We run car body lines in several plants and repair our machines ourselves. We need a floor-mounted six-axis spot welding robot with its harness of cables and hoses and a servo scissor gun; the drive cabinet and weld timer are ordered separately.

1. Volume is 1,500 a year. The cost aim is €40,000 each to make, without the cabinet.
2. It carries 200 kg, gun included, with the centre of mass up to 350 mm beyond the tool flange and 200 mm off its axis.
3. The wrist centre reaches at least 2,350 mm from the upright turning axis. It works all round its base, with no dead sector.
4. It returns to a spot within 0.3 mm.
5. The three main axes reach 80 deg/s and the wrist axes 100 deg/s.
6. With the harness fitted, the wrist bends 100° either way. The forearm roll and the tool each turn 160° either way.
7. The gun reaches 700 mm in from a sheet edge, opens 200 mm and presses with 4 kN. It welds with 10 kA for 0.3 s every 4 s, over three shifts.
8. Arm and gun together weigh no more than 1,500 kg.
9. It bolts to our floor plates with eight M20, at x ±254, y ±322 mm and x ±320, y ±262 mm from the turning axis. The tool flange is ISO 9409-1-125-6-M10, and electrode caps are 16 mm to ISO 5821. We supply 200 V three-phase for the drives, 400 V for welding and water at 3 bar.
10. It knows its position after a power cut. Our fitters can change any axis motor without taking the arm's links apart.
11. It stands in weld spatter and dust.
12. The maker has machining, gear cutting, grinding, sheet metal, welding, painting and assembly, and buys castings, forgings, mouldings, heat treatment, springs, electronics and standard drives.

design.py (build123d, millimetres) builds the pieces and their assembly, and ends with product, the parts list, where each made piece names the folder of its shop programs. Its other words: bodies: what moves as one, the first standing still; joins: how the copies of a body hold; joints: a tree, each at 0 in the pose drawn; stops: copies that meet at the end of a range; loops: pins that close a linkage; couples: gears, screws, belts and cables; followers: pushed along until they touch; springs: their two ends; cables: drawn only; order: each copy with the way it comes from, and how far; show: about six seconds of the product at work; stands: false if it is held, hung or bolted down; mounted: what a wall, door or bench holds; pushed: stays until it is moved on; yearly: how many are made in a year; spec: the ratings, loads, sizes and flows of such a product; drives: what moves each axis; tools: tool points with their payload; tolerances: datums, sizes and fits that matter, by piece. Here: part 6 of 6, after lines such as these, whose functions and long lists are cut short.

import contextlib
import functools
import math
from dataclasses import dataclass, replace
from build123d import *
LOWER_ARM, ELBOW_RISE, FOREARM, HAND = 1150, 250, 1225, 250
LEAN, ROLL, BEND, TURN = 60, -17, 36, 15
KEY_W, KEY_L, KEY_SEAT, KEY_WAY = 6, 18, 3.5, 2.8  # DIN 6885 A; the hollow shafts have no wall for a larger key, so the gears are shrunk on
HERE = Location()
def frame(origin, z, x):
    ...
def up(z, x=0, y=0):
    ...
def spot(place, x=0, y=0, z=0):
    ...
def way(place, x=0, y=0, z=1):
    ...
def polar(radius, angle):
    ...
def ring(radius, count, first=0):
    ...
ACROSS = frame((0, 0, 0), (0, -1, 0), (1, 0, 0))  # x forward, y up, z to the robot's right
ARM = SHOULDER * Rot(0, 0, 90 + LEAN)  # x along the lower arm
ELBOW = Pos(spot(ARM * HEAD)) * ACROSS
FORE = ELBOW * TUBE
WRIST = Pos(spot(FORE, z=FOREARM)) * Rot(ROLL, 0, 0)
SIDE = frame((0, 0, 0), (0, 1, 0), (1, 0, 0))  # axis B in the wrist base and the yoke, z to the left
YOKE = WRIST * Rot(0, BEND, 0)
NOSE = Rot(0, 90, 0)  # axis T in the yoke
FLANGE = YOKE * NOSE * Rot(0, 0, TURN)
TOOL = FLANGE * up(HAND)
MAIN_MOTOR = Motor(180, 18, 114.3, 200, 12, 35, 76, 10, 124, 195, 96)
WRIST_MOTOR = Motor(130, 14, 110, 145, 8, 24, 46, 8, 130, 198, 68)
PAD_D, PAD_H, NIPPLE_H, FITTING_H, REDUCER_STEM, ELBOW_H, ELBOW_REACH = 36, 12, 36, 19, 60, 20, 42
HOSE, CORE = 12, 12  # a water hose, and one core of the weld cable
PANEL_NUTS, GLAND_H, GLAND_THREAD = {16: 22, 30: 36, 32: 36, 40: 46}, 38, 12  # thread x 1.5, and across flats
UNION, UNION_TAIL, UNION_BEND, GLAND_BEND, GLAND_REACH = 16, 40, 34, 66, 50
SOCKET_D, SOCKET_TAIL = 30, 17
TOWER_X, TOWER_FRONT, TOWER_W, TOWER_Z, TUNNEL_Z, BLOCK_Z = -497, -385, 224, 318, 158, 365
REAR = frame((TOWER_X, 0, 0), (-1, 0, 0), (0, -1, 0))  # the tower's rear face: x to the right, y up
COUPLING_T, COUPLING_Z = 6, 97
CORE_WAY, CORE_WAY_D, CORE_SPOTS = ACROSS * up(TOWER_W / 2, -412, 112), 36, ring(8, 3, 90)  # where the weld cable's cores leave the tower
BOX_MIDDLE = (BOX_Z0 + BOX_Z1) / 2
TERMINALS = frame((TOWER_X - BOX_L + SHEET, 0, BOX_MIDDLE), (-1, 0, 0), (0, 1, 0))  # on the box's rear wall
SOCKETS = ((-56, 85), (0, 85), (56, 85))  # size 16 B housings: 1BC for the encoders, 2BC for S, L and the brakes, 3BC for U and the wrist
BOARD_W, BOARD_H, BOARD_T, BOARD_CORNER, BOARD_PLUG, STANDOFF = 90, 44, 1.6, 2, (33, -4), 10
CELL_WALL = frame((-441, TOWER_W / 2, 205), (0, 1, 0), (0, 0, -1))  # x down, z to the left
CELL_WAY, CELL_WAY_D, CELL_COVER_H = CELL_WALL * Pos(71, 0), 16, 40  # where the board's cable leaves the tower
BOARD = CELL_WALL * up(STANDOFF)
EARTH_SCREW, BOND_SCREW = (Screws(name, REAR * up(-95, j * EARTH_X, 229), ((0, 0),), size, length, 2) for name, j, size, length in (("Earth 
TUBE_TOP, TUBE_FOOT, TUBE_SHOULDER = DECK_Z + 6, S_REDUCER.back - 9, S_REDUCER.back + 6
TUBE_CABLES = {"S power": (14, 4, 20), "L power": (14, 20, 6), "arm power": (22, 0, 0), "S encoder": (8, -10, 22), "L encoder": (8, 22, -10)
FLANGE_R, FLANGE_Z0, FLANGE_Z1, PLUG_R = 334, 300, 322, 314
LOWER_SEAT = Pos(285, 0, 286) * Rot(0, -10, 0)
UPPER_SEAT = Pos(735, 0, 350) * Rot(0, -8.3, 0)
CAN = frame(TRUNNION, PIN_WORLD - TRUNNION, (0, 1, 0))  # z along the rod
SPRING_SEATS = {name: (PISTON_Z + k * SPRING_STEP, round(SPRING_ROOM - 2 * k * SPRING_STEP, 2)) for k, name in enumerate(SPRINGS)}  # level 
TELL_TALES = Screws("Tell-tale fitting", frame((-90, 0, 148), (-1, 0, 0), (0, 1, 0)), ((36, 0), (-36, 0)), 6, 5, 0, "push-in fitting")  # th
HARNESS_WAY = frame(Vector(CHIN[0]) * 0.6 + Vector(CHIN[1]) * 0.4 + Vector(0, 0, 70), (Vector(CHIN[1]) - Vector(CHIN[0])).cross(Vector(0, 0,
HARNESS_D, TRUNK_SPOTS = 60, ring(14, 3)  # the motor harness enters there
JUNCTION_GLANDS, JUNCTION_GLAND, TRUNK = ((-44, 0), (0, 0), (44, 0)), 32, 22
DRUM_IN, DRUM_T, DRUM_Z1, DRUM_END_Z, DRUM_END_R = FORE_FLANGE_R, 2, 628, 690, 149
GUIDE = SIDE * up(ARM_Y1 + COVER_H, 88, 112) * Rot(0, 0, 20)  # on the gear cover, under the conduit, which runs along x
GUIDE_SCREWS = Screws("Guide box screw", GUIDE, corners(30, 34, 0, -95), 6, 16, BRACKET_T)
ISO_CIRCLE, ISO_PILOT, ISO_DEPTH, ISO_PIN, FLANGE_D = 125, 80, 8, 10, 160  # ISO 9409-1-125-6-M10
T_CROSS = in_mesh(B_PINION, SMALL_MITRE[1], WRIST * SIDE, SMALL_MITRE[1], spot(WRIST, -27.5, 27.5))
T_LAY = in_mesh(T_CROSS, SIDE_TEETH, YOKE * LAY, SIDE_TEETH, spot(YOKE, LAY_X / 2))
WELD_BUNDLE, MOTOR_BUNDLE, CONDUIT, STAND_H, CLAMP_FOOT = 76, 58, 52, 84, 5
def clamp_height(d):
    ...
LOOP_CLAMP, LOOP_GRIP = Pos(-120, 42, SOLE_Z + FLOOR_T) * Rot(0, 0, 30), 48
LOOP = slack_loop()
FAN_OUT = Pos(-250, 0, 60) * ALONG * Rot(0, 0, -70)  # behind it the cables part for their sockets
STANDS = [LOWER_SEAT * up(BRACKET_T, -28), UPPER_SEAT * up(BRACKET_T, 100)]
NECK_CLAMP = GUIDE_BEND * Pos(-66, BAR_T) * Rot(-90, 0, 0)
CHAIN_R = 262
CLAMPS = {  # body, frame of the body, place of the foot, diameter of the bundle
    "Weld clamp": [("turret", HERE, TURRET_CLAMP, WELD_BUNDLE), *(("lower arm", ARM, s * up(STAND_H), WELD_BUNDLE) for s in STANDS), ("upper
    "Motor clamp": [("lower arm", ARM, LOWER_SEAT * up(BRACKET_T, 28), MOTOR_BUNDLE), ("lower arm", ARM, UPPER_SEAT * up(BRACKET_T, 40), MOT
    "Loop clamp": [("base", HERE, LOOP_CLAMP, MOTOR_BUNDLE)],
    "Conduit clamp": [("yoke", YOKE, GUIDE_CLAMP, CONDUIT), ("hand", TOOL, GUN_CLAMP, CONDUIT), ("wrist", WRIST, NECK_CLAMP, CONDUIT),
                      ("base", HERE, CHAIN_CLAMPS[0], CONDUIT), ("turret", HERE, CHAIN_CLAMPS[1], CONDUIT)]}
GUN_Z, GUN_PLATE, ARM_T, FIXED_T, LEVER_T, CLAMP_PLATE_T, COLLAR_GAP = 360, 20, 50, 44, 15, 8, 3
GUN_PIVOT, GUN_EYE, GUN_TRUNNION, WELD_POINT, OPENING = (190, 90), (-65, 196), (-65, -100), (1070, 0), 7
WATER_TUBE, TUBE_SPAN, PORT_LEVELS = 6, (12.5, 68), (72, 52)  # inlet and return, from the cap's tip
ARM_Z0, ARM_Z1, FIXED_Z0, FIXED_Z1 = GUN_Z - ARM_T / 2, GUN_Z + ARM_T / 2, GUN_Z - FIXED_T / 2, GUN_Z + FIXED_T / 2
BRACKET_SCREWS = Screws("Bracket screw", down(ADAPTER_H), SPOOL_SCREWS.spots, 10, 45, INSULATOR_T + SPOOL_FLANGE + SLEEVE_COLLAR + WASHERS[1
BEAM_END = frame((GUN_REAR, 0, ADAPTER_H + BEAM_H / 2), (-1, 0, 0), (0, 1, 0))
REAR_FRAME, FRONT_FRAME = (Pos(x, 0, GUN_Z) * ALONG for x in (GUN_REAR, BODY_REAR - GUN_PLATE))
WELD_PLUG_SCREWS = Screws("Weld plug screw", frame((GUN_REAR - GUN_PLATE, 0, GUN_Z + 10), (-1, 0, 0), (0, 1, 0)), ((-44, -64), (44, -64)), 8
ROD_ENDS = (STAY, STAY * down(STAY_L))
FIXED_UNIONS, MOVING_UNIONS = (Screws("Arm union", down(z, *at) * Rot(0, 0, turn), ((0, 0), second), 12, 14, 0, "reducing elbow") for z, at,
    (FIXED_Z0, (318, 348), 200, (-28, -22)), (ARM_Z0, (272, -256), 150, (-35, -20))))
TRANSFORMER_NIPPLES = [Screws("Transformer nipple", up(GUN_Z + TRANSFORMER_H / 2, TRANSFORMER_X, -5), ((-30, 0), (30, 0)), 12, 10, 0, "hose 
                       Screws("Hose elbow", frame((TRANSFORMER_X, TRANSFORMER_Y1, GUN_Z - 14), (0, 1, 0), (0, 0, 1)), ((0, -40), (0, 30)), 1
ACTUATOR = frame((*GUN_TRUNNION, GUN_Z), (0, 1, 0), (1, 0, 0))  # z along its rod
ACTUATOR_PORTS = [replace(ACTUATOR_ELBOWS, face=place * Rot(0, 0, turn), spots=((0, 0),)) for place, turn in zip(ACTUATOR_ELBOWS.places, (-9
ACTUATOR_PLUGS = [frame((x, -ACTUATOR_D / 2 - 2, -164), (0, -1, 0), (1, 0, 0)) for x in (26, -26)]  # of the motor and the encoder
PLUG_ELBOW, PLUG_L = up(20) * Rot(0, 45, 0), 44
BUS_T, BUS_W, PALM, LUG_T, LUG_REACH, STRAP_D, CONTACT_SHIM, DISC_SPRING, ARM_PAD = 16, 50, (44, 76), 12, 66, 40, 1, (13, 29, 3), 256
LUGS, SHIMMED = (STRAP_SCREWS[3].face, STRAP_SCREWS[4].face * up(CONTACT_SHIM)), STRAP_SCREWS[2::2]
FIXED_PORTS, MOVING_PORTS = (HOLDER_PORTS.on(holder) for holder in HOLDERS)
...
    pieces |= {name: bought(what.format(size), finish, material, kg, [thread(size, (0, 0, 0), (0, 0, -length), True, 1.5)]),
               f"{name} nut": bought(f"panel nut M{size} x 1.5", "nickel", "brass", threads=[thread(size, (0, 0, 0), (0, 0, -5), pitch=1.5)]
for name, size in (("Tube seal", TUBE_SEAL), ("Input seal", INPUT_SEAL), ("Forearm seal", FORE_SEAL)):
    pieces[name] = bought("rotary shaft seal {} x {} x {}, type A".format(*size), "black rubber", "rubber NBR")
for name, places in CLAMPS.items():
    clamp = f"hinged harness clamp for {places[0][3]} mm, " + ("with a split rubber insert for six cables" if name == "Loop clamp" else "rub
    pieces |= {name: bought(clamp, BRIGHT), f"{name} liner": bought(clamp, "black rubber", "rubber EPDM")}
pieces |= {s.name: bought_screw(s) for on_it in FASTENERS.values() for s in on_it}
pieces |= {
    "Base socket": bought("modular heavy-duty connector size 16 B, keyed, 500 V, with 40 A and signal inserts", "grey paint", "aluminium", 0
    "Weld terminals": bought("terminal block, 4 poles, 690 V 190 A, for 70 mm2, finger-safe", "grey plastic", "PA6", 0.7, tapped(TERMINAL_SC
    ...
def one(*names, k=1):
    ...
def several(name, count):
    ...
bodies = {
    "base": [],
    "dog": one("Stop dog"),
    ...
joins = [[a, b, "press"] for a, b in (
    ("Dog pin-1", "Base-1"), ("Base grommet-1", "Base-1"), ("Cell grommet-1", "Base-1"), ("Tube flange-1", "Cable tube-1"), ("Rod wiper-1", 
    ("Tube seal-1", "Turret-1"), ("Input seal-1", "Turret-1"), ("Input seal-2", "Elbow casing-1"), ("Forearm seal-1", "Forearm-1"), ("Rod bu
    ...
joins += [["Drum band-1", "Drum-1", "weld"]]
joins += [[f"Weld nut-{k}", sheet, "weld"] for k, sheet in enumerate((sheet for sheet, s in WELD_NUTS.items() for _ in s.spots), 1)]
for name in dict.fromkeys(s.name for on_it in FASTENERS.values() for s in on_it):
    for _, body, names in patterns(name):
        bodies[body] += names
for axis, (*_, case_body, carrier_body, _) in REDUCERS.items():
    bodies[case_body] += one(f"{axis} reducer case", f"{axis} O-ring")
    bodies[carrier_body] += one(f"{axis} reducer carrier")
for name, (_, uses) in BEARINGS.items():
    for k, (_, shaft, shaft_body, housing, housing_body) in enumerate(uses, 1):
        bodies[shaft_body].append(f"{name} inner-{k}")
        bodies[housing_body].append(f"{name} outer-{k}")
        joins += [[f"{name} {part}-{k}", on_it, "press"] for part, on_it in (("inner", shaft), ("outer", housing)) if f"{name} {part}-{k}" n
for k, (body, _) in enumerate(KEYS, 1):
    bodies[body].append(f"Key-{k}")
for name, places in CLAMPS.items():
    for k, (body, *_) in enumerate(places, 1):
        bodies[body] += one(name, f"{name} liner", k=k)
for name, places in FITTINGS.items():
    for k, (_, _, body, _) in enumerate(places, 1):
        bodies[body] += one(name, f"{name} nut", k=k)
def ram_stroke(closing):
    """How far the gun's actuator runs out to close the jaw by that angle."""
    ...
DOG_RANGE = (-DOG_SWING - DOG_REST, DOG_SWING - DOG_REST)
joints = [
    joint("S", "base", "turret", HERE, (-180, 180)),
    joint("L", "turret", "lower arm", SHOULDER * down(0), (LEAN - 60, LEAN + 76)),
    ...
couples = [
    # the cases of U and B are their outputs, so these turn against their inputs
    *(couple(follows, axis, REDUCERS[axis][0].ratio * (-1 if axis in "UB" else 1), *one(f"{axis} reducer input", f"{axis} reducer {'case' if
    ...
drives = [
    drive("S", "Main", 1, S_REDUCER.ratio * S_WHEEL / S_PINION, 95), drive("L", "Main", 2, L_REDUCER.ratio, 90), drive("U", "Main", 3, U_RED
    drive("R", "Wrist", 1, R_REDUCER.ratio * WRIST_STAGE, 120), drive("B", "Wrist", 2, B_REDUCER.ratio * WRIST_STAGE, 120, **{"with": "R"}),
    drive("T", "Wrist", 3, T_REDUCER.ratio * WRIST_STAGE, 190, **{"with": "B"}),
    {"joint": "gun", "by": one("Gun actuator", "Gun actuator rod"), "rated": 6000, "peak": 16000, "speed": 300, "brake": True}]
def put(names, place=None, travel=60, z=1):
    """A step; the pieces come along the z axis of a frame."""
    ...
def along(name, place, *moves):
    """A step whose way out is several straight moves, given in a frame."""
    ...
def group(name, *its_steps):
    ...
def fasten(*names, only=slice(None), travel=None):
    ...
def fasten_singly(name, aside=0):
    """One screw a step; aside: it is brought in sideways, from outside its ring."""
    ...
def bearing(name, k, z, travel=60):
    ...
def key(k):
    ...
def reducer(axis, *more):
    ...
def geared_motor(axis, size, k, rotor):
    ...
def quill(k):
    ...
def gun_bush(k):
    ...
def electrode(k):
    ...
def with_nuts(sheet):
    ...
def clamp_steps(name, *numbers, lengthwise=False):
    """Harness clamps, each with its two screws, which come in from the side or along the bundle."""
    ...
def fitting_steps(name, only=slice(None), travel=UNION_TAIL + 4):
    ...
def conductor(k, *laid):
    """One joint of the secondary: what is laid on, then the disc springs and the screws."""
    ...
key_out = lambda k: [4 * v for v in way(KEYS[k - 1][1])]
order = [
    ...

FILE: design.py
    group("forearm", put("Forearm-1"), put("Forearm seal-1", FORE, 40, -1), bearing("R bearing", 1, -1), put("Bearing retainer-1", FORE, 10, -1), *fasten("Retainer screw"),
          put("R shaft-1", FORE, 700), bearing("R bearing", 2, 1, 90),
          put("B needle bearing-1", FORE, 20, -1), key(1), key(2), put("R wheel-1", FORE, 60, -1), *fasten("R wheel screw"), put("@R reducer", FORE, 80), *fasten("R case screw"),
          put("B shaft-1", FORE, 820), put("T needle bearing-1", FORE, 20), put("Large circlip-2", FORE, 40, -1), key(3), put("B wheel-1", FORE, 40, -1), put("Large circlip-1", FORE, 10, -1),
          put("Large circlip-3", FORE, 90), put("@neck", FORE, 160), *fasten_singly("R carrier screw", 1),
          along("Gear spacer-1", WRIST, (66, 0, 0), (0, -150, 0)), along("Key-4", WRIST, key_out(4), (72, 0, 0), (0, -120, 0)), along("Large mitre pinion-1", WRIST, (48, 0, 0), (0, -150, 0)),
          put("T shaft-1", FORE, 1020, -1), put("Small circlip-2", FORE, 60, -1), key(5), put("T wheel-1", FORE, 60, -1), put("Small circlip-1", FORE, 40, -1), put("Small circlip-6", FORE, 30, -1),
          along("Small shim-1", WRIST, (30, 0, 0), (0, -120, 0)), along("Key-6", WRIST, key_out(6), (30, 0, 0), (0, -120, 0)), along("Small mitre gear-1", WRIST, (30, 0, 0), (0, -130, 0)), *fasten("Wrist plug")),
    put("@forearm", FORE, 160), *fasten_singly("Forearm screw", 0.6),
    bearing("T bearing", 1, -1, 40), put("Small circlip-5", FORE, 20, -1), put("Bearing cap-1", FORE, 20, -1),
    *(step for k, (axis, (place, rotor)) in enumerate(SMALL_MOTORS.items(), 1) for step in (geared_motor(axis, "Wrist", k, rotor), put([f"@{axis} drive"], place, 130),
                                                                                     *fasten("Wrist motor screw", only=slice(k - 1, k), travel=260))),
    group("drum", put("Drum-1"), put("Drum band-1", FORE, 110), put("Drum end-1", FORE, 30), *fasten("Drum end screw"), put("Drum hood-1", FORE, 40), *fasten("Drum hood screw"),
          {"put": one("Window trim"), "in_place": "wound"}),  # pushed onto the edge, all round it
    put("@drum", FORE, 1000), *fasten("Drum screw"), put("Guide bar-1", WRIST * SIDE, 40), *fasten("Guide bar screw"),
    put("Yoke-1", YOKE * NOSE, 240),
    reducer("B", put("Large shim-1", WRIST * SIDE, 40), key(11), put("Large mitre gear-1", WRIST * SIDE, 40)), put("@B reducer", WRIST * SIDE, 170, -1), *fasten("B carrier screw", "B case screw"),
    put("Bend cover-1", WRIST * SIDE, 20, -1), *fasten("Bend cover screw"),
    quill(1), put("@quill 1", T_CROSS, 120), bearing("Yoke bearing", 1, 1), quill(2), put("@quill 2", T_LAY, 120),
    put("Side gear-1", T_CROSS, 40), put("Side gear-2", T_LAY, 40), put("Small circlip-3, Small circlip-4", T_LAY, 20),
    put("Gear cover-1", T_CROSS, 20), *fasten("Gear cover screw"),
    reducer("T", put("Small shim-4", FLANGE, 40, -1), key(12), put("Small mitre gear-4", FLANGE, 40, -1)), put("@T reducer", FLANGE, 80), *fasten("T case screw"),
    put("Tool flange-1", FLANGE, 20), *fasten("Flange screw"), put("Flange dowel-1", FLANGE, 20),
    *fasten("S grease nipple", "L grease nipple", "U grease nipple", "Gear case nipple", "R grease nipple", "B grease nipple", "T grease nipple"),
    *fasten("Drain plug", "Spare hole plug", "Tell-tale fitting"), *fasten_singly("Stop hole plug"),
    put("Stop dog-1", HERE, 60), put("Dog cap-1", HERE, 30), *fasten("Dog screw", travel=40),
    *map(with_nuts, WELD_NUTS), put("@Left guard-1", SIDE, 400), put("@Right guard-1", ACROSS, 400), *fasten("Guard screw"),
    along("Rear guard-1", HERE, (-55, 0, 0), (0, -500, 0)), *fasten("Rear guard screw"),
    group("connectors", put("Connector plate-1"), put(several("Base socket", 3), REAR, 30), *fasten("Socket screw")), put("@connectors", REAR, 30), *fasten("Connector plate screw"),
    put("Cell cover-1", CELL_WALL, 60), *fasten("Cell cover screw"),
    put("@Box wall-1", REAR, 20), put("@Box wall-2", REAR, 20), *(along(copy, REAR, (0, 0, 30), (0, 130, 0)) for copy in several("Box screw", 4)),
    put("Box tray-1", REAR, 220), *fitting_steps("Supply gland", travel=140),
    put("Weld terminals-1", HERE, 110), *fasten("Terminal screw"), put("Box lid-1", HERE, 130), *fasten("Box lid screw"),
    group("couplings", put("Coupling plate-1"), *clamp_steps("Conduit clamp", 4)), put("@couplings", ACROSS, 200), *fasten("Coupling plate screw"),
    *fitting_steps("Gun socket"), *fitting_steps("Bulkhead union", slice(4)),
    put("@Duct-1", ACROSS, 200), *fasten("Duct screw", "Duct side screw"), put("Shelf-1", ACROSS, 150), *fasten("Shelf screw", "Shelf side screw"),
    put("Lower harness plate-1", ARM * LOWER_SEAT, 20), put("Upper harness plate-1", ARM * UPPER_SEAT, 20), *fasten("Harness plate screw"),
    *(put([f"Clamp stand-{k}"], ARM * stand, 20) for k, stand in enumerate(STANDS, 1)), *fasten("Stand screw"),
    put("Turret bar-1", ACROSS, 40), *fasten("Turret bar screw"), put("Elbow ledge-1", ACROSS, 120), put("Elbow bar-1", ACROSS, 120), *fasten("Elbow bar screw"),
    put("Guide box-1", T_CROSS, 20), *(along(copy, YOKE * GUIDE, (0, 0, 20), (3 * x, 0, 0)) for copy, (x, _) in zip(several("Guide box screw", 4), GUIDE_SCREWS.spots)),
    {**along("Conduit clamp-1", YOKE * GUIDE, (0, 0, 3), (70, 0, 0)), "put": one("Conduit clamp", "Conduit clamp liner")}, *clamp_steps("Conduit clamp", 1, lengthwise=True)[1:],
    put("Guide plate-1", T_CROSS, 20), *fasten("Guide plate screw"),
    group("disc", put("Adapter disc-1"), put("Spool dowel-1", TOOL, 20), put("Conduit bar-1", TOOL, 20, -1), *fasten("Conduit bar screw")), put("@disc", TOOL, 20), *fasten("Adapter screw"),
    group("fixed arm", put("Fixed arm-1"), gun_bush(1), gun_bush(2), *electrode(1)),
    group("moving arm", put("Moving arm-1"), put(several("Lever dowel", 2), TOOL, 70), put("Arm key-1", TOOL, 20, -1), *fasten("Arm key screw"), *electrode(2)),
    *(group(f"lever {k}", put([f"Gun lever-{k}"]), gun_bush(2 * k + 1), gun_bush(2 * k + 2)) for k in (1, 2)),
    group("actuator", put(one("Gun actuator", "Gun actuator rod", "Gun actuator cap") + several("Gun actuator plug", 2)), *fasten("End cap screw"), *fasten("Hose elbow", only=slice(1, 3))),
    group("scissors", put("@fixed arm"), put("@actuator", TOOL * ACTUATOR, 100, -1), put("Gun pin-1", TOOL, 90, -1), put("Gun circlip-2", TOOL, 10),
          put("@lever 1", TOOL, 60, -1), put("@moving arm", TOOL, 60), put("Lever block-1", TOOL, 100), put("@lever 2", TOOL, 60), *fasten("Lever block screw"),
          put("Clamp plate-1", TOOL, 20, -1), put("Clamp plate-2", TOOL, 20),
          put(several("Lever washer", 8)[4:], TOOL, 10), *fasten("Lever bolt"), put(several("Lever washer", 4), TOOL, 40, -1), put(several("Lever nut", 4), TOOL, 40, -1),
          put("Thrust washer-1", TOOL, 10, -1), put("Near cheek-1", TOOL, 40, -1), put("Pivot pin-1", TOOL, 140, -1), put("Thrust washer-2", TOOL, 40), put("Nose block-1", TOOL, 100),
          put("Far cheek-1", TOOL, 40), put("Gun circlip-1", TOOL, 10), put("Front frame-1", TOOL * FRONT_FRAME, 20, -1), *fasten("Cheek screw"),
          put(one("Weld transformer", "Transformer box"), TOOL * FRONT_FRAME, 20, -1), put("Rear frame-1", TOOL * REAR_FRAME, 20, -1), *fasten("Tie bolt")),
    group("stay", put("Gun stay-1"), *(put([f"{name}-{k}"], TOOL * place, 40, -1) for k, place in enumerate(ROD_ENDS, 1) for name in ("Jam nut", "Rod end"))),
    group("gun", put("Gun bracket-1"), put("Insulating dowel-1", TOOL, 20, -1), put("Gun insulator-1", TOOL, 30, -1), put("Gun adapter-1", TOOL, 30, -1),
          *(along(f"{name}-{k}", place, (0, 0, 20), (0.4 * x, 0.4 * y, 0)) for name in ("Screw sleeve", "Bracket washer") for k, (place, (x, y)) in enumerate(zip(SLEEVES, BRACKET_SCREWS.spots), 1)),
          *fasten_singly("Bracket screw", 0.4), put("Gun upright-1", TOOL * BEAM_END, 20), *fasten("Upright screw"),
          along("@scissors", TOOL, (3, 0, 0), (0, 0, 260)), *fasten("Transformer screw", "Nose screw"), put("Stay post-1, Stay washer-1", TOOL, 50), put("@stay", TOOL, 60), *fasten("Rear stay screw", "Front stay screw"),
          put(one("Weld plug", "Weld plug ring"), TOOL * WELD_PLUG_SCREWS.face, 20), *fasten("Weld plug screw", "Transformer nipple"), *fasten("Hose elbow", only=slice(1)),
          put("Contact shim-1", TOOL * SHIMMED[0].face, 10), *conductor(0, "Bus bar-1"), *conductor(2), *conductor(1, "Shunt bar-1"), *conductor(3, "Strap lug-1"), *conductor(4, "Contact shim-2", "Strap lug-2")),
    put("@gun", TOOL, 30), *fasten_singly("Spool screw", 0.3),
    *clamp_steps("Weld clamp", 1, 2, 3, 4), *clamp_steps("Motor clamp", 1, 2), *clamp_steps("Conduit clamp", 2, 3)]


# ---------------------------------------------------------------- cables and hoses
def run(body, place, *points):
    """Points (x, y, z), or (x, y, z, and the cable's way), on a body."""
    return [(body, spot(place, *p[:3]), way(place, *p[3:]) if p[3:] else None) for p in points]


def cable(d, finish, *runs):
    points = sum(runs, [])
    between = lambda k: sum(((Vector(b[1]) - Vector(a[1])).normalized() for a, b in zip(points[max(k - 1, 0):k + 1], points[max(k - 1, 0) + 1:k + 2])), Vector())
    return {"d": d, "finish": finish, "through": [[body, at, [round(v, 3) for v in Vector(given or between(k)).normalized()]] for k, (body, at, given) in enumerate(points)]}


def through(name, k, onward=1):
    body, place, foot, d = CLAMPS[name][k - 1]
    return run(body, place * foot, *((onward * x * d, 0, clamp_height(d), onward, 0, 0) for x in (-0.4, 0.4)))


def plug(axis, which, body):
    m, (place, _) = (MAIN_MOTOR, MAIN_MOTORS[axis]) if axis in MAIN_MOTORS else (WRIST_MOTOR, SMALL_MOTORS[axis])
    return run(body, place, (*m.plug(which)[0], 0, 0, -1))


def up_the_tube(name, shift, *onward):
    """A cable from its base socket through the tunnel to the loop clamp, round the slack loop and up the cable tube. From the clamp to the tube's grommet it lies loose, and twists all the way."""
    (d, x, y), (across, level) = TUBE_CABLES[name], SOCKETS[0 if "encoder" in name else 2 if "arm" in name else 1]
    side, z = -across, level + shift
    return cable(d, GREY, run("base", HERE, (TOWER_X + 10, side, z, 1, 0, 0)), *(run("base", place, (x, y, 0, 0, 0, 1)) for place in (FAN_OUT, LOOP[0] * up(-LOOP_GRIP), *LOOP)),
                 run("turret", HERE, (x, y, TUBE_TOP - 20, 0, 0, 1), (x, y, TUBE_TOP + 4, 0, 0, 1)), *onward)


def round_z(radius, z, sense, *angles):
    return [(*polar(radius, a), z, *polar(sense, a + 90), 0) for a in angles]


def cable_chain():
    """Round the base behind the guard and back: the fold rolls along as the turret turns."""
    top = FLANGE_Z0 - clamp_height(CONDUIT)
    return (through("Conduit clamp", 4) + run("base", HERE, (-222, -186, COUPLING_Z, 1, 0.1, 0), *round_z(CHAIN_R, COUPLING_Z, 1, -118, -90, -55, -20, 5), (*polar(CHAIN_R, 23), (COUPLING_Z + top) / 2, 0, 0, 1))
            + run("turret", HERE, *round_z(CHAIN_R, top, -1, 5, -30, -65, -100)) + through("Conduit clamp", 5) + run("turret", HERE, *round_z(CHAIN_R, top, -1, -166), (*polar(CHAIN_R - 4, -184), 340, 0, 0, 1)))


def drum_loop(radius, k):
    """A lead's way from the drum's window half round the forearm and back, and forward into the conduit. The fold rolls on by half of what R turns, so it is good for 205 degrees either way."""
    z0, z1, angle = 442 + 14 * k, 646 - 14 * k, lambda length: math.degrees(length / radius)
    fold, last = -210, ROLL - 39
    fixed = [(192 - 1.9 * radius, -DRUM_IN - 6, z0, -0.3, 1, 0), *round_z(radius, z0, -1, -130, -170, fold), (*polar(radius, fold - angle((z1 - z0) / 2)), (z0 + z1) / 2, 0, 0, 1)]
    turning = [*round_z(radius, z1, 1, fold, -170, -130, -90, last), (*polar(radius, last + angle(DRUM_END_Z - z1)), DRUM_END_Z, 0, 0, 1)]
    return run("upper arm", FORE, *fixed) + run("wrist", FORE, *turning) + run("wrist", WRIST * NECK_CLAMP, (-30, *in_bundle(k + 5 * (radius > LEAD_LAYER), clamp_height(CONDUIT)), 1, 0, 0))


def in_bundle(k, level=0):
    """Where the k-th of the weld harness's nine leads lies in its conduit."""
    y, z = (0, 0) if k is None else ring(17, 9)[k]
    return y, z + level


def in_clamp(name, k, x, lead, onward):
    body, place, foot, d = CLAMPS[name][k - 1]
    return run(body, place * foot, (x, *in_bundle(lead, clamp_height(d)), onward, 0, 0))


def fitting(name, k, z, onward):
    _, _, body, place = FITTINGS[name][k]
    return run(body, place, (0, 0, z, 0, 0, onward))


def union_elbow(k):
    return run("upper arm", FITTINGS["Bulkhead union"][k][3], (ELBOW_REACH, 0, UNION_BEND, 1, 0, 0))


def trunk_end(k):
    return run("upper arm", FITTINGS["Junction gland"][k][3], (GLAND_REACH, 0, GLAND_BEND, 1, 0, 0))


def hose_sleeve(end, k=None):
    """An end of the sleeve round the four hoses from the elbow's unions to the drum, or the k-th hose there."""
    at, onward = (((396, -104, -150), (0.85, 0.42, -0.3)), ((474, 66, -132), (0, 0.7, 0.7)))[end]
    return run("upper arm", ELBOW * Plane(at, z_dir=onward).location, (*((0, 0) if k is None else ring(9, 4)[k]), 0, 0, 0, 1))


def port(body, s, k, z, onward):
    """The mouth of a fitting on the gun."""
    return run(body, TOOL * s.places[k], (0, 0, z, 0, 0, onward))


def tail(body, s, k, onward):
    """The mouth of an elbow on the gun."""
    return run(body, TOOL * s.places[k], (ELBOW_REACH, 0, ELBOW_H, onward, 0, 0))


def to_tip(body, unions, ports, k, *points):
    """A water tube from a union's stem along the hidden face of a gun arm, and into its fitting on the holder."""
    (x0, y0, z0), (x1, y1, z1) = spot(unions.places[k], z=-REDUCER_STEM), spot(ports.places[k], z=FITTING_H)
    level = ARM_Z1 + 5 + 7 * k
    along_the_arm = ((x0 + 30, y0, z0 + 28), *((x, y, level, 1, slope, 0) for x, y, slope in points), (x1 - 34, y1 - 10 * points[-1][2], z1 + 32))
    return cable(WATER_TUBE, CREAM, port(body, unions, k, -REDUCER_STEM, -1), run(body, TOOL, *along_the_arm), port(body, ports, k, FITTING_H, -1))


def strap_end(k, body, onward):
    return run(body, TOOL * LUGS[k], (LUG_REACH, 0, STRAP_D / 2 + 3, onward, 0, 0))


SLEEVE, RUBBER, GREY, CREAM, GREEN, WATER_BLUE, EARTH = "#6b6862 fabric", "black rubber", "#46484a rubber", "#ddd2a4 rubber", "#1f9e6a rubber", "#2f86b8 rubber", "green rubber"
LEADS = (*[(CORE, RUBBER)] * 3, (12, RUBBER), (9, CREAM))  # the weld cable's cores, and the gun's motor and encoder cables
HOSES = (CREAM, GREEN, CREAM, WATER_BLUE)  # to the moving arm and the fixed one, and back from each through the transformer
LEAD_LAYER, HOSE_LAYER = 96, 110  # their radii in the drum
SLEEVE_END = ELBOW * frame((408, 136, 176), (0.1, -0.25, -1), (1, 0, 0.1))
conduit_end = lambda k: in_clamp("Conduit clamp", 2, 0.4 * CONDUIT + 30, k, 1)
chain_start = lambda k: in_clamp("Conduit clamp", 4, -0.4 * CONDUIT, k, 1)
sleeve_end = lambda k: run("upper arm", SLEEVE_END, (*in_bundle(k), 0, 0, 0, 1))
base = functools.partial(run, "base", HERE)
hand = functools.partial(run, "hand", TOOL)
turret = functools.partial(run, "turret", HERE)
upper = functools.partial(run, "upper arm", HERE)
elbow = functools.partial(run, "upper arm", ELBOW)

# Electrics. The cabinet, which is left out, holds the six drives, the gun's drive, the weld timer and the two contactors that the two-channel stop circuit opens.
#   Motors: 200 V three-phase from their drives, which guard them against overload. S, L and U draw 26 A (78 A peak) on 5.5 mm2 and two 40 A contacts a phase;
#   R, B and T 11 A (28 A peak) on 2 mm2 and one. Socket 2BC takes S and L (12 contacts), 3BC takes U, R, B and T (15). Above 1500 rpm the drives weaken the field, and the torque falls.
#   Brakes: 24 V from the brake outputs by signal contacts of 2BC, 1 A each, on a pair beside the motor's cores; they close when the stop circuit opens.
#   Encoders: 5 V, 0.15 A each, and a serial pair to their drives by socket 1BC; the backup board feeds them 3.6 V when the cabinet is off.
#   S and L have their own cables from the base. Those of U, R, B and T share the inner sleeve, which joins the outer one at the elbow, and pass the casing and its glands unbroken.
#   The six cables that pass axis S are torsion-rated robot cable, PUR-sheathed, for 360 degrees a metre either way. They are laid untwisted with S at 0, greased, and not tied between their two holds.
#   Earth: 6 mm2 from socket 2BC and 16 mm2 from the weld box's earth poles, each to its own screw in the base, and a core in each motor's cable, which earths the link that the motor is bolted to.
#   Weld power: 400 V, 75 kVA (190 A) at half duty behind the timer's breaker, by the box's gland and terminals. Two cores and earth of 35 mm2 go on by the cable chain, the outer sleeve, the drum
#   and the conduit to the transformer. Its 12 kA flow for 0.3 s in 4 s, which heats like 3.3 kA: by the shunt bar, the strap, the moving arm and its cap through the work, and back by the fixed arm
#   and the bus bar, which is earthed through the transformer's case.
#   Gun actuator: 200 V, 8 A (24 A peak) and its brake by the upper socket of the coupling plate; its encoder and the transformer's thermostat by the lower one; both go the weld cable's way.
#   Cooling water: 3 bar, two circuits of 4 l/min, each from a union on the coupling plate through one tip and one half of the transformer, and back to a union;
#   the moving tip's passes the actuator's jacket first. It enters no casting of the arm.
cables = [
    # motor harness, inside
    up_the_tube("S power", 24, turret((31, 28, 409), (93, 62, 427), (112, 150, 450), (116, 294, 560), (92, 324, 720), (30, 303, 733)), plug("S", "power", "turret")),
    up_the_tube("L power", 0, turret((39, 20, 399), (95, 77, 406), (160, 180, 390), (215, 312, 418), (268, 332, 486)), plug("L", "power", "turret")),
    up_the_tube("S encoder", 0, turret((16, 34, 424), (90, 60, 446), (108, 150, 474), (102, 262, 600), (60, 272, 745), (16, 254, 752)), plug("S", "encoder", "turret")),
    up_the_tube("L encoder", -24, turret((34, -1, 382), (100, 76, 386), (172, 180, 376), (236, 330, 420), (280, 356, 520)), plug("L", "encoder", "turret")),
    cable(7, GREY, turret((92, 324, 720), (20, 312, 750), (-32, 274, 724)), plug("S", "brake", "turret")),
    cable(7, GREY, turret((215, 312, 418), (228, 318, 500), (240, 296, 542)), plug("L", "brake", "turret")),
    *(up_the_tube(name, 24 if "encoder" in name else -24, turret((x + 17, y - 48, 432), (x + 73, -208, 410), (x + 130, -300 + y, 380 + 2 * d), (190, -347, 440, 1, -0.3, 0.3))) for name, (d, x, y) in TUBE_CABLES.items() if "arm" in name),
    cable(MOTOR_BUNDLE, SLEEVE, turret((185, -346, 438, 1, -0.3, 0.3), (300, -372, 540)), run("lower arm", ARM, (60, -30, 345)), through("Motor clamp", 1), run("lower arm", ARM, (540, 10, 362)),
          through("Motor clamp", 2), elbow((186, -166, 432), (50, -144, 440), (0, -44, 442), (40, 50, 450)), through("Weld clamp", 4)),
    *(cable(TRUNK, GREY, run("upper arm", SLEEVE_END, (x - 8, y, 0, 0, 0, 1)), elbow((400 + y, 70, 74 + x), (360 + y, -64, 70 + x), (300, -102 - y, 70 + x)),
            run("upper arm", ELBOW * HARNESS_WAY, (x, -y, 6, 0, 0, -1), (x, -y, -22, 0, 0, -1)), fitting("Junction gland", k, -GLAND_THREAD, 1)) for k, (x, y) in enumerate(TRUNK_SPOTS)),
    cable(14, GREY, trunk_end(0), upper((-665, 200, 1105)), plug("U", "power", "upper arm")),
    cable(8, GREY, trunk_end(1), upper((-665, 200, 1140)), plug("U", "encoder", "upper arm")),
    cable(7, GREY, upper((-665, 200, 1105), (-735, 150, 1112)), plug("U", "brake", "upper arm")),
    cable(10, GREY, trunk_end(2), upper((-620, 200, 1318), (-746, 233, 1327), (-801, 202, 1386)), plug("T", "power", "upper arm")),
    cable(10, GREY, trunk_end(2), upper((-590, 220, 1370), (-740, 275, 1480), (-812, 199, 1546)), plug("R", "power", "upper arm")),
    cable(10, GREY, trunk_end(2), upper((-620, 165, 1305), (-770, 150, 1320), (-850, 7, 1389), (-825, -63, 1509)), plug("B", "power", "upper arm")),
    cable(8, GREY, trunk_end(1), upper((-640, 185, 1295), (-770, 193, 1334), (-822, 155, 1397)), plug("T", "encoder", "upper arm")),
    cable(8, GREY, trunk_end(1), upper((-620, 230, 1345), (-765, 265, 1470), (-832, 164, 1542)), plug("R", "encoder", "upper arm")),
    cable(8, GREY, trunk_end(1), upper((-640, 160, 1280), (-780, 140, 1305), (-862, 7, 1374), (-832, -63, 1474)), plug("B", "encoder", "upper arm")),
    *(cable(7, GREY, upper(start, middle), plug(axis, "brake", "upper arm")) for axis, start, middle in (("T", (-746, 233, 1327), (-778, 175, 1371)), ("R", (-740, 275, 1480), (-788, 174, 1510)), ("B", (-850, 7, 1389), (-808, -31, 1479)))),
    cable(5, GREY, run("base", REAR, (SOCKETS[0][0], 120, -10, 0, 0, -1)), run("base", CELL_WAY, (0, 0, -30, 0, 0, 1), (0, 0, 4, 0, 0, 1)), run("base", BOARD, (*BOARD_PLUG, 10, -1, 0, -1))),
    cable(6, EARTH, run("base", REAR, (SOCKETS[1][0], 120, -10, 0, 0, -1), (40, 150, -65)), run("base", EARTH_SCREW.face, (0, -16, 3.8, 0, 1, 0))),
    *(cable(6, "clear plastic", run("upper arm", ELBOW * place, (0, 0, FITTING_H, 0, 0, 1)), elbow(end)) for place, end in zip(TELL_TALES.places, ((-190, -20, 183), (-174, -38, 174)))),
    # weld harness: the base
    cable(8, EARTH, run("base", TERMINALS, (-45, 0, -62, 0, 0, -1)), run("base", REAR, (42, 226, -8, 0, 0, -1), (36, 180, -58), (-16, 140, -80)), run("base", BOND_SCREW.face, (0, -25.6, 5.3, 0, 1, 0))),
    *(cable(CORE, RUBBER, run("base", TERMINALS, (30 * k - 15, 0, -62, 0, 0, -1)), base((TOWER_X - 5, 14 * k - 14, BOX_MIDDLE, 1, 0, 0), (-452, 14 * k - 14, 175, 0.2, 0, -1)),
            run("base", CORE_WAY, (*p, -30, 0, 0, 1), (*p, 4, 0, 0, 1)), chain_start(k)) for k, p in enumerate(CORE_SPOTS)),
    *(cable(d, colour, fitting("Gun socket", k, -SOCKET_TAIL, -1), chain_start(3 + k)) for k, (d, colour) in enumerate(LEADS[3:])),
    *(cable(HOSE, colour, fitting("Bulkhead union", k, -UNION_TAIL, -1), chain_start(5 + k)) for k, colour in enumerate(HOSES)),
    cable(CONDUIT, "black plastic", cable_chain()),
    # up the arm, and through the drum
    cable(WELD_BUNDLE, SLEEVE, turret((-256, 20, 345, 0, -0.2, 1), (-258, -50, 400, 0, -1, 0.1), (-262, -150, 404), (-250, -325, 398), (-110, -425, 440)), through("Weld clamp", 1), turret((330, -440, 510)),
          run("lower arm", ARM, (-10, -50, 425)), through("Weld clamp", 2), run("lower arm", ARM, (540, 22, 455)), through("Weld clamp", 3), run("lower arm", ARM, (1000, 105, 520)),
          elbow((-46, -72, 508), (4, 44, 486)), through("Weld clamp", 4), elbow((250, 196, 455), (358, 176, 345)), run("upper arm", SLEEVE_END, (0, 0, 0, 0, 0, 1))),
    *(cable(d, colour, sleeve_end(k), elbow((430 + 8 * k, 76, 92), (438 + 14 * k, 50, 20, 0.1, 0.3, -1)), drum_loop(LEAD_LAYER, k)) for k, (d, colour) in enumerate(LEADS)),
    *(cable(HOSE, colour, sleeve_end(5 + k), elbow((412 - 6 * k, 76, 60), (372 - 12 * k, -20 - 14 * k, 16)), fitting("Bulkhead union", 7 - k, -UNION_TAIL, 1)) for k, colour in enumerate(HOSES)),
    *(cable(HOSE, colour, union_elbow(7 - k), hose_sleeve(0, k)) for k, colour in enumerate(HOSES)),
    cable(44, SLEEVE, hose_sleeve(0), hose_sleeve(1)),
    *(cable(HOSE, colour, hose_sleeve(1, k), elbow((446 + 14 * k, 70, -30)), drum_loop(HOSE_LAYER, k)) for k, colour in enumerate(HOSES)),
    cable(CONDUIT, "black plastic", in_clamp("Conduit clamp", 3, -30, None, 1), through("Conduit clamp", 3), run("wrist", WRIST, (-210, 303, 108), (-103, 280, 127)), run("yoke", YOKE, (-61, 200, 29)),
          through("Conduit clamp", 1, -1), run("yoke", YOKE, (295, 260, -288, 0.6, 0, -0.8)), hand((424, 86, 128, 0.2, -0.9, 0.4), (376, -100, 132, -0.55, -0.75, -0.35)),
          through("Conduit clamp", 2), in_clamp("Conduit clamp", 2, 0.4 * CONDUIT + 30, None, 1)),
    # on the gun
    cable(26, RUBBER, conduit_end(None), hand((-40, -160, 140), (-200, -112, 205), (-335, -92, 190), (-430, -50, 186)), run("hand", TOOL * WELD_PLUG_SCREWS.face, (0, 110, 42, 0, -1, 0))),
    cable(26, RUBBER, run("hand", TOOL * WELD_PLUG_SCREWS.face, (0, -115, 42, 0, -1, 0)), hand((-372, -60, 570), (-296, -90, 430, 0, 0, -1))),
    *(cable(d, colour, conduit_end(3 + k), hand((-30, -196 + y, 150), (-180, -222 + y, 275), (-204, -232 + y, 400)), run("actuator", TOOL, (-120, -190 + y, 530), (-10 - 3 * y, -190, 570), (30 - 3 * y, -235, 550)),
            run("actuator", TOOL * ACTUATOR * place * PLUG_ELBOW, (0, 0, PLUG_L, 0, 0, -1))) for k, ((d, colour), y, place) in enumerate(zip(LEADS[3:], (-8, 8), ACTUATOR_PLUGS))),
    cable(7, GREEN, hand((-30, -186, 150), (-165, -150, 196), (-262, -96, 232), (-270, -90, 272, 0, 0, 1))),
    cable(HOSE, HOSES[0], conduit_end(5), hand((-20, -200, 120), (-130, -180, 200)), tail("actuator", ACTUATOR_PORTS[0], 0, -1)),
    cable(HOSE, HOSES[0], tail("actuator", ACTUATOR_PORTS[1], 0, 1), run("actuator", TOOL, (-100, -190, 510), (-10, -215, 490)), run("jaw", TOOL, (70, -250, 370), (160, -290, 318)), tail("jaw", MOVING_UNIONS, 0, -1)),
    cable(HOSE, HOSES[1], conduit_end(6), hand((20, -165, 130), (10, -90, 235), (90, 110, 222), (170, 320, 270)), tail("hand", FIXED_UNIONS, 0, -1)),
    *(to_tip("jaw", MOVING_UNIONS, MOVING_PORTS, k, (500, -226 - 9 * k, 0.1), (880, -204 - 9 * k, 0.1)) for k in range(2)),
    *(to_tip("hand", FIXED_UNIONS, FIXED_PORTS, k, (560, 280 - 9 * k, -0.25), (800, 216 - 9 * k, -0.3), (950, 164 - 9 * k, -0.6)) for k in range(2)),
    cable(HOSE, WATER_BLUE, tail("jaw", MOVING_UNIONS, 1, 1), run("jaw", TOOL, (215, -335, 350), (120, -320, 480)), hand((-60, -110, 590), (-210, 110, 570), (-250, 172, 470)), tail("hand", TRANSFORMER_NIPPLES[1], 1, -1)),
    cable(HOSE, CREAM, tail("hand", FIXED_UNIONS, 1, 1), hand((150, 370, 310), (0, 330, 390), (-90, 280, 490), (-220, 230, 530), (-326, 186, 490)), tail("hand", TRANSFORMER_NIPPLES[1], 0, -1)),
    cable(HOSE, HOSES[2], conduit_end(7), hand((-30, -168, 112), (-190, -150, 160), (-335, -150, 170), (-460, -140, 255), (-495, -115, 370), (-456, -96, 530), (-366, -14, 606)), port("hand", TRANSFORMER_NIPPLES[0], 0, NIPPLE_H, -1)),
    cable(HOSE, HOSES[3], conduit_end(8), hand((-30, -180, 120), (-190, -164, 170), (-335, -166, 178), (-480, -154, 245), (-520, -125, 375), (-456, -104, 565), (-306, -22, 620)), port("hand", TRANSFORMER_NIPPLES[0], 1, NIPPLE_H, -1)),
    cable(STRAP_D, "#6b4030 rubber", strap_end(0, "hand", 1), run("jaw", TOOL, (36, -186, 474)), strap_end(1, "jaw", -1))]

product = {
    "name": "Six-axis spot welding robot, 200 kg, with servo scissor gun",
    "yearly": 1500,
    "pieces": pieces, "bodies": bodies, "joins": joins, "joints": joints, "couples": couples, "drives": drives,
    "loops": [{"between": ["rod", "lower arm"], "at": spot(EYE), "axis": way(EYE)}, {"between": ["ram", "hand"], "at": spot(TOOL, *GUN_EYE, GUN_Z), "axis": way(TOOL)},
              *({"between": [gear, KEYS[k][0]], "at": spot(KEYS[k][1], z=KEY_W - 1), "axis": way(KEYS[k][1], 1, 0, 0)} for gear, k in (("B wheel", 2), ("T wheel", 4), ("side gear", 7)))],
    "stops": [{"joint": "dog", "at": at, "between": ["Stop dog-1", "Base-1"]} for at in DOG_RANGE],
    "followers": [{"joint": "dog", "between": ["Stop dog-1", "Turret-1"], "pushed": True}],
    "springs": [{"copy": f"{name}-1", "from": ["rod", spot(CAN, z=z)], "to": ["can", spot(CAN, z=z + fitted)]} for name, (z, fitted) in SPRING_SEATS.items()],
    "tools": [{"on": "Tool flange-1", "at": spot(TOOL), "payload_kg": 200}],  # the rated 200 kg include the gun that is drawn, and don't come on top of it
    "cables": cables, "order": order,
    "tolerances": {**{name: {"datums": [[*polar(72, 90), face], [ISO_PILOT / 2, 0, face - 3]], "features": [{"at": [ISO_CIRCLE / 2, 0, face + into], "size": "H7", "position": 0.03}]}
                      for name, face, into in (("Tool flange", HAND, -5), ("Adapter disc", 0, 5))},  # the pin's holes are jig-bored from the pilot
                   "together": [["Gun lever", "Moving arm"]]},  # the dowel holes are reamed through the bolted stack; each piece's drill jig is given its own reaming
    "stands": False, "mounted": ["Base-1"],
    "spec": {"grams": (1130 + 120) * 1000, "volts": 200, "mates": [["Tool flange-1", f"PCD {ISO_CIRCLE}"]],
             "flows": [{"of": "water", "bar": 3, "in": spot(TOOL * s.places[0], z=8), "out": spot(TOOL * s.places[1], z=8), "bore": 2.5} for s in (FIXED_PORTS, MOVING_PORTS)]},
    "show": [
        {"move": {"S": 0, "L": 55, "U": 60, "R": 0, "B": -20, "T": 0, "gun": ram_stroke(-8)}, "seconds": 1.4},
        {"move": {"S": -50, "L": 80, "U": 75, "R": 17, "B": 30, "T": 75}, "seconds": 1.2},
        {"move": {"gun": ram_stroke(OPENING)}, "seconds": 0.4}, {"move": {"gun": 0}, "seconds": 0.3},
        {"move": {"S": 40, "L": 70, "U": 80, "R": 70, "B": -10, "T": -30}, "seconds": 1.4},
        {"move": {"gun": ram_stroke(OPENING)}, "seconds": 0.4}, {"move": {"gun": ram_stroke(-8)}, "seconds": 0.3},
        {"move": {"S": 0, "L": 0, "U": 0, "R": 0, "B": 0, "T": 0, "gun": 0}, "seconds": 1.6}]}
